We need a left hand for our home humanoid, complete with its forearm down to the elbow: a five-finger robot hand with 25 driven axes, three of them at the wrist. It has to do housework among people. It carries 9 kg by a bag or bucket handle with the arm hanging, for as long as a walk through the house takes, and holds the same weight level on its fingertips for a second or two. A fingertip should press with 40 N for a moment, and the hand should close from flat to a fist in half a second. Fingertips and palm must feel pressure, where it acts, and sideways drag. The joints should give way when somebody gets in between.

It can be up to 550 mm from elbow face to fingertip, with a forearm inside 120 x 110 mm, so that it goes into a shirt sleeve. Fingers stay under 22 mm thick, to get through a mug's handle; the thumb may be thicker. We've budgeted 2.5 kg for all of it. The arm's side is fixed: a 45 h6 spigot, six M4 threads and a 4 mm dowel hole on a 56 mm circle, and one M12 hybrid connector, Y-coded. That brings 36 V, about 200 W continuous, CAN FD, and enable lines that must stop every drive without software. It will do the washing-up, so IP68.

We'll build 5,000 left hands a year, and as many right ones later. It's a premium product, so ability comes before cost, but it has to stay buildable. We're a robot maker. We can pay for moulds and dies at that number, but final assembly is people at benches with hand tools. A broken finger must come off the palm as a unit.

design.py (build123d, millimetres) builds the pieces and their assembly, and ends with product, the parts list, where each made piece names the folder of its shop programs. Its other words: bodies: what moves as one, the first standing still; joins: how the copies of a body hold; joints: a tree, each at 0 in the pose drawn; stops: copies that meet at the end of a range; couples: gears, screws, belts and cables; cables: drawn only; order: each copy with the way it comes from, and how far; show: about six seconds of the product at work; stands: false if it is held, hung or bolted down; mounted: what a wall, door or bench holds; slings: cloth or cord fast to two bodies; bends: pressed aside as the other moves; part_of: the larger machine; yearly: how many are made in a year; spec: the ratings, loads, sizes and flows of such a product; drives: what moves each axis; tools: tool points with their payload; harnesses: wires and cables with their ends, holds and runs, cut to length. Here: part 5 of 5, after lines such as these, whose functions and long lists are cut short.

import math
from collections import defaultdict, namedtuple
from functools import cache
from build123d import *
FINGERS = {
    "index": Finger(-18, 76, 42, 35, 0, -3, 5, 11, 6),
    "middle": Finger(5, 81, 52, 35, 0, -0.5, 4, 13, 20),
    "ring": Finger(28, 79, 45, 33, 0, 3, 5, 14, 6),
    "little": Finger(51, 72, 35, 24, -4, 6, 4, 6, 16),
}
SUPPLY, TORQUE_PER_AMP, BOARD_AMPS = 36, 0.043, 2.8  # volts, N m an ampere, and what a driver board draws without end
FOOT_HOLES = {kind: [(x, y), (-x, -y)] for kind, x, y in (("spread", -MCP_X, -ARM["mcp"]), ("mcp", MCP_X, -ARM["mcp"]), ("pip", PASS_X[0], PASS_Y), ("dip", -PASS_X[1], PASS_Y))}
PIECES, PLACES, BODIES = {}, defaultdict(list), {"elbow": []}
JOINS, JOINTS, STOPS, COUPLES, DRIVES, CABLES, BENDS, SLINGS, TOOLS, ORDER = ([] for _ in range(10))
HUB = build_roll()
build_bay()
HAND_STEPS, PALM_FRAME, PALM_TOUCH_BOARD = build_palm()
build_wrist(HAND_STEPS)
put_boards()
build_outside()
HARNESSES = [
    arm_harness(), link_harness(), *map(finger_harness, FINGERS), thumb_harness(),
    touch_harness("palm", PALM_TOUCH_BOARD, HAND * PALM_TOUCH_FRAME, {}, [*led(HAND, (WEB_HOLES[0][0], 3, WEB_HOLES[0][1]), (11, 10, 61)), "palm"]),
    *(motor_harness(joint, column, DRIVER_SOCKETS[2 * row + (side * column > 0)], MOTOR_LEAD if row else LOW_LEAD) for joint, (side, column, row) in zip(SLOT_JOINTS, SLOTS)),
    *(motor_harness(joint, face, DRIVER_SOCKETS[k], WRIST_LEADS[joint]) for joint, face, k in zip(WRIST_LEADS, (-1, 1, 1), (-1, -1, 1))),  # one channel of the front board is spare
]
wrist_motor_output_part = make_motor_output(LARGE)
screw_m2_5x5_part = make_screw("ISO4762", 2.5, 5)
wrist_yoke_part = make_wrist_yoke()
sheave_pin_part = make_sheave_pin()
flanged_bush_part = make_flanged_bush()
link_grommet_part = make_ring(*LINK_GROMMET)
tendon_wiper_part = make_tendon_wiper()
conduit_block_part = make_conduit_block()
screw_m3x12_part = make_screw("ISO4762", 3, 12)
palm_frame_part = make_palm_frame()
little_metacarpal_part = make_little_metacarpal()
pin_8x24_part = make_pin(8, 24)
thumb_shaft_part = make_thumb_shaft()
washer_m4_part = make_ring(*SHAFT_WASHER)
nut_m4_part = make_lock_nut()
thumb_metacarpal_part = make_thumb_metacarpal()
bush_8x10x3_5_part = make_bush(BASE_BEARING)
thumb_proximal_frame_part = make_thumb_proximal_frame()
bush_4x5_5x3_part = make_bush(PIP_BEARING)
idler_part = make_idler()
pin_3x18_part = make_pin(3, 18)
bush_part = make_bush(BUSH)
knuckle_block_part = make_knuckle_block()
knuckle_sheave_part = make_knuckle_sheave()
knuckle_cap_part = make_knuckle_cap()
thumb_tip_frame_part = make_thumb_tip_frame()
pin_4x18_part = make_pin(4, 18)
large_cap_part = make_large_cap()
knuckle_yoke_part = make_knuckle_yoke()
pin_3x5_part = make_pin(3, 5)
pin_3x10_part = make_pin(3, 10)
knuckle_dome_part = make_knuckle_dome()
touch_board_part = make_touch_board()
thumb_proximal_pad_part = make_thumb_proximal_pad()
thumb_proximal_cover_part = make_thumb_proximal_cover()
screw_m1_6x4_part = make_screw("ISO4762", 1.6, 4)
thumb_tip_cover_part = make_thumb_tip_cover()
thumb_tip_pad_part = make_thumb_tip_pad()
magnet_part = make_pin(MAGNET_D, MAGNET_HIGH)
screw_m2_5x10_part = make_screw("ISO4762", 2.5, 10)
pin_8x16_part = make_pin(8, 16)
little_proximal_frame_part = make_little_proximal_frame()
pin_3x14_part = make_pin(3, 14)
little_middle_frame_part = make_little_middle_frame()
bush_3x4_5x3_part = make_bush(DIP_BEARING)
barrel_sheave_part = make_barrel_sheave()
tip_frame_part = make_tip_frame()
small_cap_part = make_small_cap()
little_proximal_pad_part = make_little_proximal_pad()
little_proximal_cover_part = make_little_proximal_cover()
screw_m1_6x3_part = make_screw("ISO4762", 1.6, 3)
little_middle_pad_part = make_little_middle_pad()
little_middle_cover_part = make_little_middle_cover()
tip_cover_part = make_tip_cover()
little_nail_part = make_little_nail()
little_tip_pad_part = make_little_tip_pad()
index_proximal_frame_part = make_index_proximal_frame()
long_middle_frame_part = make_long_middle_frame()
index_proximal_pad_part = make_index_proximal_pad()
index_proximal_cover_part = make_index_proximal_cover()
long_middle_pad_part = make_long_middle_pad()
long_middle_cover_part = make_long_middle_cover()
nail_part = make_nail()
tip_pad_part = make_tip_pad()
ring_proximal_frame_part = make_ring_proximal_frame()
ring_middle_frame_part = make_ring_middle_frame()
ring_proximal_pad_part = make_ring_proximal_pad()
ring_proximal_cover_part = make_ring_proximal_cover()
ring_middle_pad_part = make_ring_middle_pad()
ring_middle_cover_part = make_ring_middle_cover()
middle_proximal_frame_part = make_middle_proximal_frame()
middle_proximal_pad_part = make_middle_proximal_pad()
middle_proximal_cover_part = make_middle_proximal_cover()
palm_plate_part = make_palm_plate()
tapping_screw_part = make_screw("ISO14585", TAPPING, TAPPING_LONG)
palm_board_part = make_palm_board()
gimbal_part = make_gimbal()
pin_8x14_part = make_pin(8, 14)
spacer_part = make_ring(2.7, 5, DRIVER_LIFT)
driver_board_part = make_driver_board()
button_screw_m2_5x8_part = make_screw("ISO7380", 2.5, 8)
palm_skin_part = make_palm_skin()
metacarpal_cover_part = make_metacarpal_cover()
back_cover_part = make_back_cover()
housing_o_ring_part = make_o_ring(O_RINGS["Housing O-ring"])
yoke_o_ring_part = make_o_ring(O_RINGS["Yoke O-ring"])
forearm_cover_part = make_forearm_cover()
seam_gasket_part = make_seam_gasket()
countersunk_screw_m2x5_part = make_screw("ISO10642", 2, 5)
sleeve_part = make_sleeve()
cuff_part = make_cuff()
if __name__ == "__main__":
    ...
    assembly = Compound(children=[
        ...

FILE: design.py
        *[place * wrist_motor_output_part for place in PLACES["Wrist motor output"]],  # Wrist motor output
        *[place * screw_m2_5x5_part for place in PLACES["Screw M2.5x5"]],  # Screw M2.5x5
        PLACES["Wrist yoke"][0] * wrist_yoke_part,  # Wrist yoke-1
        *[place * sheave_pin_part for place in PLACES["Sheave pin"]],  # Sheave pin
        *[place * flanged_bush_part for place in PLACES["Flanged bush"]],  # Flanged bush
        PLACES["Link grommet"][0] * link_grommet_part,  # Link grommet-1
        PLACES["Tendon wiper"][0] * tendon_wiper_part,  # Tendon wiper-1
        PLACES["Conduit block"][0] * conduit_block_part,  # Conduit block-1
        *[place * screw_m3x12_part for place in PLACES["Screw M3x12"]],  # Screw M3x12
        PLACES["Palm frame"][0] * palm_frame_part,  # Palm frame-1
        PLACES["Little metacarpal"][0] * little_metacarpal_part,  # Little metacarpal-1
        PLACES["Pin 8x24"][0] * pin_8x24_part,  # Pin 8x24-1
        PLACES["Thumb shaft"][0] * thumb_shaft_part,  # Thumb shaft-1
        PLACES["Washer M4"][0] * washer_m4_part,  # Washer M4-1
        PLACES["Nut M4"][0] * nut_m4_part,  # Nut M4-1
        PLACES["Thumb metacarpal"][0] * thumb_metacarpal_part,  # Thumb metacarpal-1
        *[place * bush_8x10x3_5_part for place in PLACES["Bush 8x10x3.5"]],  # Bush 8x10x3.5
        PLACES["Thumb proximal frame"][0] * thumb_proximal_frame_part,  # Thumb proximal frame-1
        *[place * bush_4x5_5x3_part for place in PLACES["Bush 4x5.5x3"]],  # Bush 4x5.5x3
        *[place * idler_part for place in PLACES["Idler"]],  # Idler
        *[place * pin_3x18_part for place in PLACES["Pin 3x18"]],  # Pin 3x18
        *[place * bush_part for place in PLACES["Bush"]],  # Bush
        *[place * knuckle_block_part for place in PLACES["Knuckle block"]],  # Knuckle block
        *[place * knuckle_sheave_part for place in PLACES["Knuckle sheave"]],  # Knuckle sheave
        *[place * knuckle_cap_part for place in PLACES["Knuckle cap"]],  # Knuckle cap
        PLACES["Thumb tip frame"][0] * thumb_tip_frame_part,  # Thumb tip frame-1
        *[place * pin_4x18_part for place in PLACES["Pin 4x18"]],  # Pin 4x18
        *[place * large_cap_part for place in PLACES["Large cap"]],  # Large cap
        *[place * knuckle_yoke_part for place in PLACES["Knuckle yoke"]],  # Knuckle yoke
        *[place * pin_3x5_part for place in PLACES["Pin 3x5"]],  # Pin 3x5
        PLACES["Pin 3x10"][0] * pin_3x10_part,  # Pin 3x10-1
        PLACES["Knuckle dome"][0] * knuckle_dome_part,  # Knuckle dome-1
        *[place * touch_board_part for place in PLACES["Touch board"]],  # Touch board
        PLACES["Thumb proximal pad"][0] * thumb_proximal_pad_part,  # Thumb proximal pad-1
        PLACES["Thumb proximal cover"][0] * thumb_proximal_cover_part,  # Thumb proximal cover-1
        *[place * screw_m1_6x4_part for place in PLACES["Screw M1.6x4"]],  # Screw M1.6x4
        PLACES["Thumb tip cover"][0] * thumb_tip_cover_part,  # Thumb tip cover-1
        PLACES["Thumb tip pad"][0] * thumb_tip_pad_part,  # Thumb tip pad-1
        *[place * magnet_part for place in PLACES["Magnet"]],  # Magnet
        *[place * screw_m2_5x10_part for place in PLACES["Screw M2.5x10"]],  # Screw M2.5x10
        PLACES["Pin 8x16"][0] * pin_8x16_part,  # Pin 8x16-1
        PLACES["Little proximal frame"][0] * little_proximal_frame_part,  # Little proximal frame-1
        *[place * pin_3x14_part for place in PLACES["Pin 3x14"]],  # Pin 3x14
        PLACES["Little middle frame"][0] * little_middle_frame_part,  # Little middle frame-1
        *[place * bush_3x4_5x3_part for place in PLACES["Bush 3x4.5x3"]],  # Bush 3x4.5x3
        *[place * barrel_sheave_part for place in PLACES["Barrel sheave"]],  # Barrel sheave
        *[place * tip_frame_part for place in PLACES["Tip frame"]],  # Tip frame
        *[place * small_cap_part for place in PLACES["Small cap"]],  # Small cap
        PLACES["Little proximal pad"][0] * little_proximal_pad_part,  # Little proximal pad-1
        PLACES["Little proximal cover"][0] * little_proximal_cover_part,  # Little proximal cover-1
        *[place * screw_m1_6x3_part for place in PLACES["Screw M1.6x3"]],  # Screw M1.6x3
        PLACES["Little middle pad"][0] * little_middle_pad_part,  # Little middle pad-1
        PLACES["Little middle cover"][0] * little_middle_cover_part,  # Little middle cover-1
        *[place * tip_cover_part for place in PLACES["Tip cover"]],  # Tip cover
        PLACES["Little nail"][0] * little_nail_part,  # Little nail-1
        PLACES["Little tip pad"][0] * little_tip_pad_part,  # Little tip pad-1
        PLACES["Index proximal frame"][0] * index_proximal_frame_part,  # Index proximal frame-1
        *[place * long_middle_frame_part for place in PLACES["Long middle frame"]],  # Long middle frame
        PLACES["Index proximal pad"][0] * index_proximal_pad_part,  # Index proximal pad-1
        PLACES["Index proximal cover"][0] * index_proximal_cover_part,  # Index proximal cover-1
        *[place * long_middle_pad_part for place in PLACES["Long middle pad"]],  # Long middle pad
        *[place * long_middle_cover_part for place in PLACES["Long middle cover"]],  # Long middle cover
        *[place * nail_part for place in PLACES["Nail"]],  # Nail
        *[place * tip_pad_part for place in PLACES["Tip pad"]],  # Tip pad
        PLACES["Ring proximal frame"][0] * ring_proximal_frame_part,  # Ring proximal frame-1
        PLACES["Ring middle frame"][0] * ring_middle_frame_part,  # Ring middle frame-1
        PLACES["Ring proximal pad"][0] * ring_proximal_pad_part,  # Ring proximal pad-1
        PLACES["Ring proximal cover"][0] * ring_proximal_cover_part,  # Ring proximal cover-1
        PLACES["Ring middle pad"][0] * ring_middle_pad_part,  # Ring middle pad-1
        PLACES["Ring middle cover"][0] * ring_middle_cover_part,  # Ring middle cover-1
        PLACES["Middle proximal frame"][0] * middle_proximal_frame_part,  # Middle proximal frame-1
        PLACES["Middle proximal pad"][0] * middle_proximal_pad_part,  # Middle proximal pad-1
        PLACES["Middle proximal cover"][0] * middle_proximal_cover_part,  # Middle proximal cover-1
        PLACES["Palm plate"][0] * palm_plate_part,  # Palm plate-1
        *[place * tapping_screw_part for place in PLACES["Tapping screw"]],  # Tapping screw
        PLACES["Palm board"][0] * palm_board_part,  # Palm board-1
        PLACES["Gimbal"][0] * gimbal_part,  # Gimbal-1
        *[place * pin_8x14_part for place in PLACES["Pin 8x14"]],  # Pin 8x14
        *[place * spacer_part for place in PLACES["Spacer"]],  # Spacer
        *[place * driver_board_part for place in PLACES["Driver board"]],  # Driver board
        *[place * button_screw_m2_5x8_part for place in PLACES["Button screw M2.5x8"]],  # Button screw M2.5x8
        PLACES["Palm skin"][0] * palm_skin_part,  # Palm skin-1
        PLACES["Metacarpal cover"][0] * metacarpal_cover_part,  # Metacarpal cover-1
        PLACES["Back cover"][0] * back_cover_part,  # Back cover-1
        PLACES["Housing O-ring"][0] * housing_o_ring_part,  # Housing O-ring-1
        PLACES["Yoke O-ring"][0] * yoke_o_ring_part,  # Yoke O-ring-1
        *[place * forearm_cover_part for place in PLACES["Forearm cover"]],  # Forearm cover
        *[place * seam_gasket_part for place in PLACES["Seam gasket"]],  # Seam gasket
        *[place * countersunk_screw_m2x5_part for place in PLACES["Countersunk screw M2x5"]],  # Countersunk screw M2x5
        PLACES["Sleeve"][0] * sleeve_part,  # Sleeve-1
        PLACES["Cuff"][0] * cuff_part,  # Cuff-1
    ])


def pose(fingers=None, **others):
    values = {name.replace("_", " "): value for name, value in others.items()}
    for name, angles in (fingers or {}).items():
        values.update({f"{name} {kind}": angle - getattr(FINGERS[name], kind) for kind, angle in zip(FOOT_HOLES, angles)})
    return values


product = {
    "name": "Five-finger tendon-driven humanoid hand with forearm",
    "yearly": 5000,  # the left half of 10,000 hands
    "pieces": PIECES,
    "bodies": BODIES,
    "joins": JOINS,
    "joints": JOINTS,
    "stops": STOPS,
    "couples": COUPLES,
    "drives": DRIVES,
    "tools": TOOLS,
    "bends": BENDS,
    "slings": SLINGS,
    # Supply: 36 V from the robot's battery through the arm connector. Each driver board has two 6 A pins, AWG22 wires, a Micro-Fit plug and a slow 5 A fuse; it draws 2.8 A without end, and is held to 4.5 A for seconds.
    # 3.3 V, 0.6 A: a converter on each driver board, for its controllers and encoders; the front one also feeds palm and touch boards (0.1 A), through a switch that limits the current.
    # Each of the 25 motors has one bridge and one timer input of a driver board (SENT frames: angle and winding temperature), by the six-wire harness of its joint's name.
    # Hand and roll motors take 0.19 or 0.28 A, and 0.86 A at most, through 1 A plugs; the two wrist motors take 1.28 A, and 2 A at most, through 2 A plugs.
    # Six touch boards: the palm board, by the touch harnesses; the palm board: the front driver board, by the palm link.
    # Stop: the robot's stop circuit opens ENABLE, which turns every bridge off. There are no brakes or fans.
    # Heat: covers, yoke and elbow shed 25 W with 70 C inside. The payload, hanging by a handle in the hooked fingers, is within the motors' ratings and makes about 12 W.
    # Held out level on the fingertips it asks twice their ratings, under their peaks, and makes 160 W; after some seconds the thermistors tell the robot to set it down.
    # Each digit is strung before its pads and covers go on. The tendons' other ends are led and hitched through the chassis' windows, before the driver boards go on.
    "cables": CABLES,
    "harnesses": HARNESSES,
    "order": ORDER,
    "show": [
        {"move": pose({"index": (-14, -8, 0, 0), "middle": (-3, -8, 0, 0), "ring": (8, -8, 0, 0), "little": (19, -8, 0, 0)},  # opens
                      thumb_opposition=-10, thumb_abduction=16, thumb_mcp=-15, wrist_deviation=6), "seconds": 0.9},
        {"move": pose({"index": (-2, 58, 72, 42), "middle": (0, 58, 75, 42), "ring": (2, 56, 72, 42), "little": (10, 54, 68, 42)},  # grips a handle
                      thumb_opposition=20, thumb_abduction=11, thumb_mcp=0, thumb_tilt=8, thumb_ip=45, wrist_deviation=0, wrist_flexion=14, wrist_roll=30), "seconds": 1.2},
        {"move": pose(wrist_roll=-65, wrist_flexion=-9), "seconds": 1.1},  # turns it
        {"move": pose({"index": (-3, 10, 15, 8), "middle": (1, 8, 14, 10), "ring": (6, 4, 12, 8), "little": (15, 0, 8, 8)},  # lets go
                      palm_cup=8, thumb_opposition=25, thumb_abduction=5, thumb_mcp=-15, thumb_tilt=0, thumb_ip=5, wrist_flexion=0, wrist_roll=0), "seconds": 1},
        {"move": pose({"index": (-1, 33, 64, 17)}, thumb_opposition=52, thumb_abduction=-3, thumb_tilt=-13, thumb_mcp=-19, thumb_ip=0, wrist_roll=45), "seconds": 1},  # pinches
        {"move": {d["joint"]: 0 for d in DRIVES}, "seconds": 1},
    ],
    "stands": False,
    "mounted": [HUB],
    "part_of": "humanoid robot arm",
    # The IP number is the motor bay's; the hand runs wet: its boards are varnished, and their plugs sealed with silicone gel
    "spec": {"grams": 2500, "volts": SUPPLY, "watts": 200, "ip": 68},
}
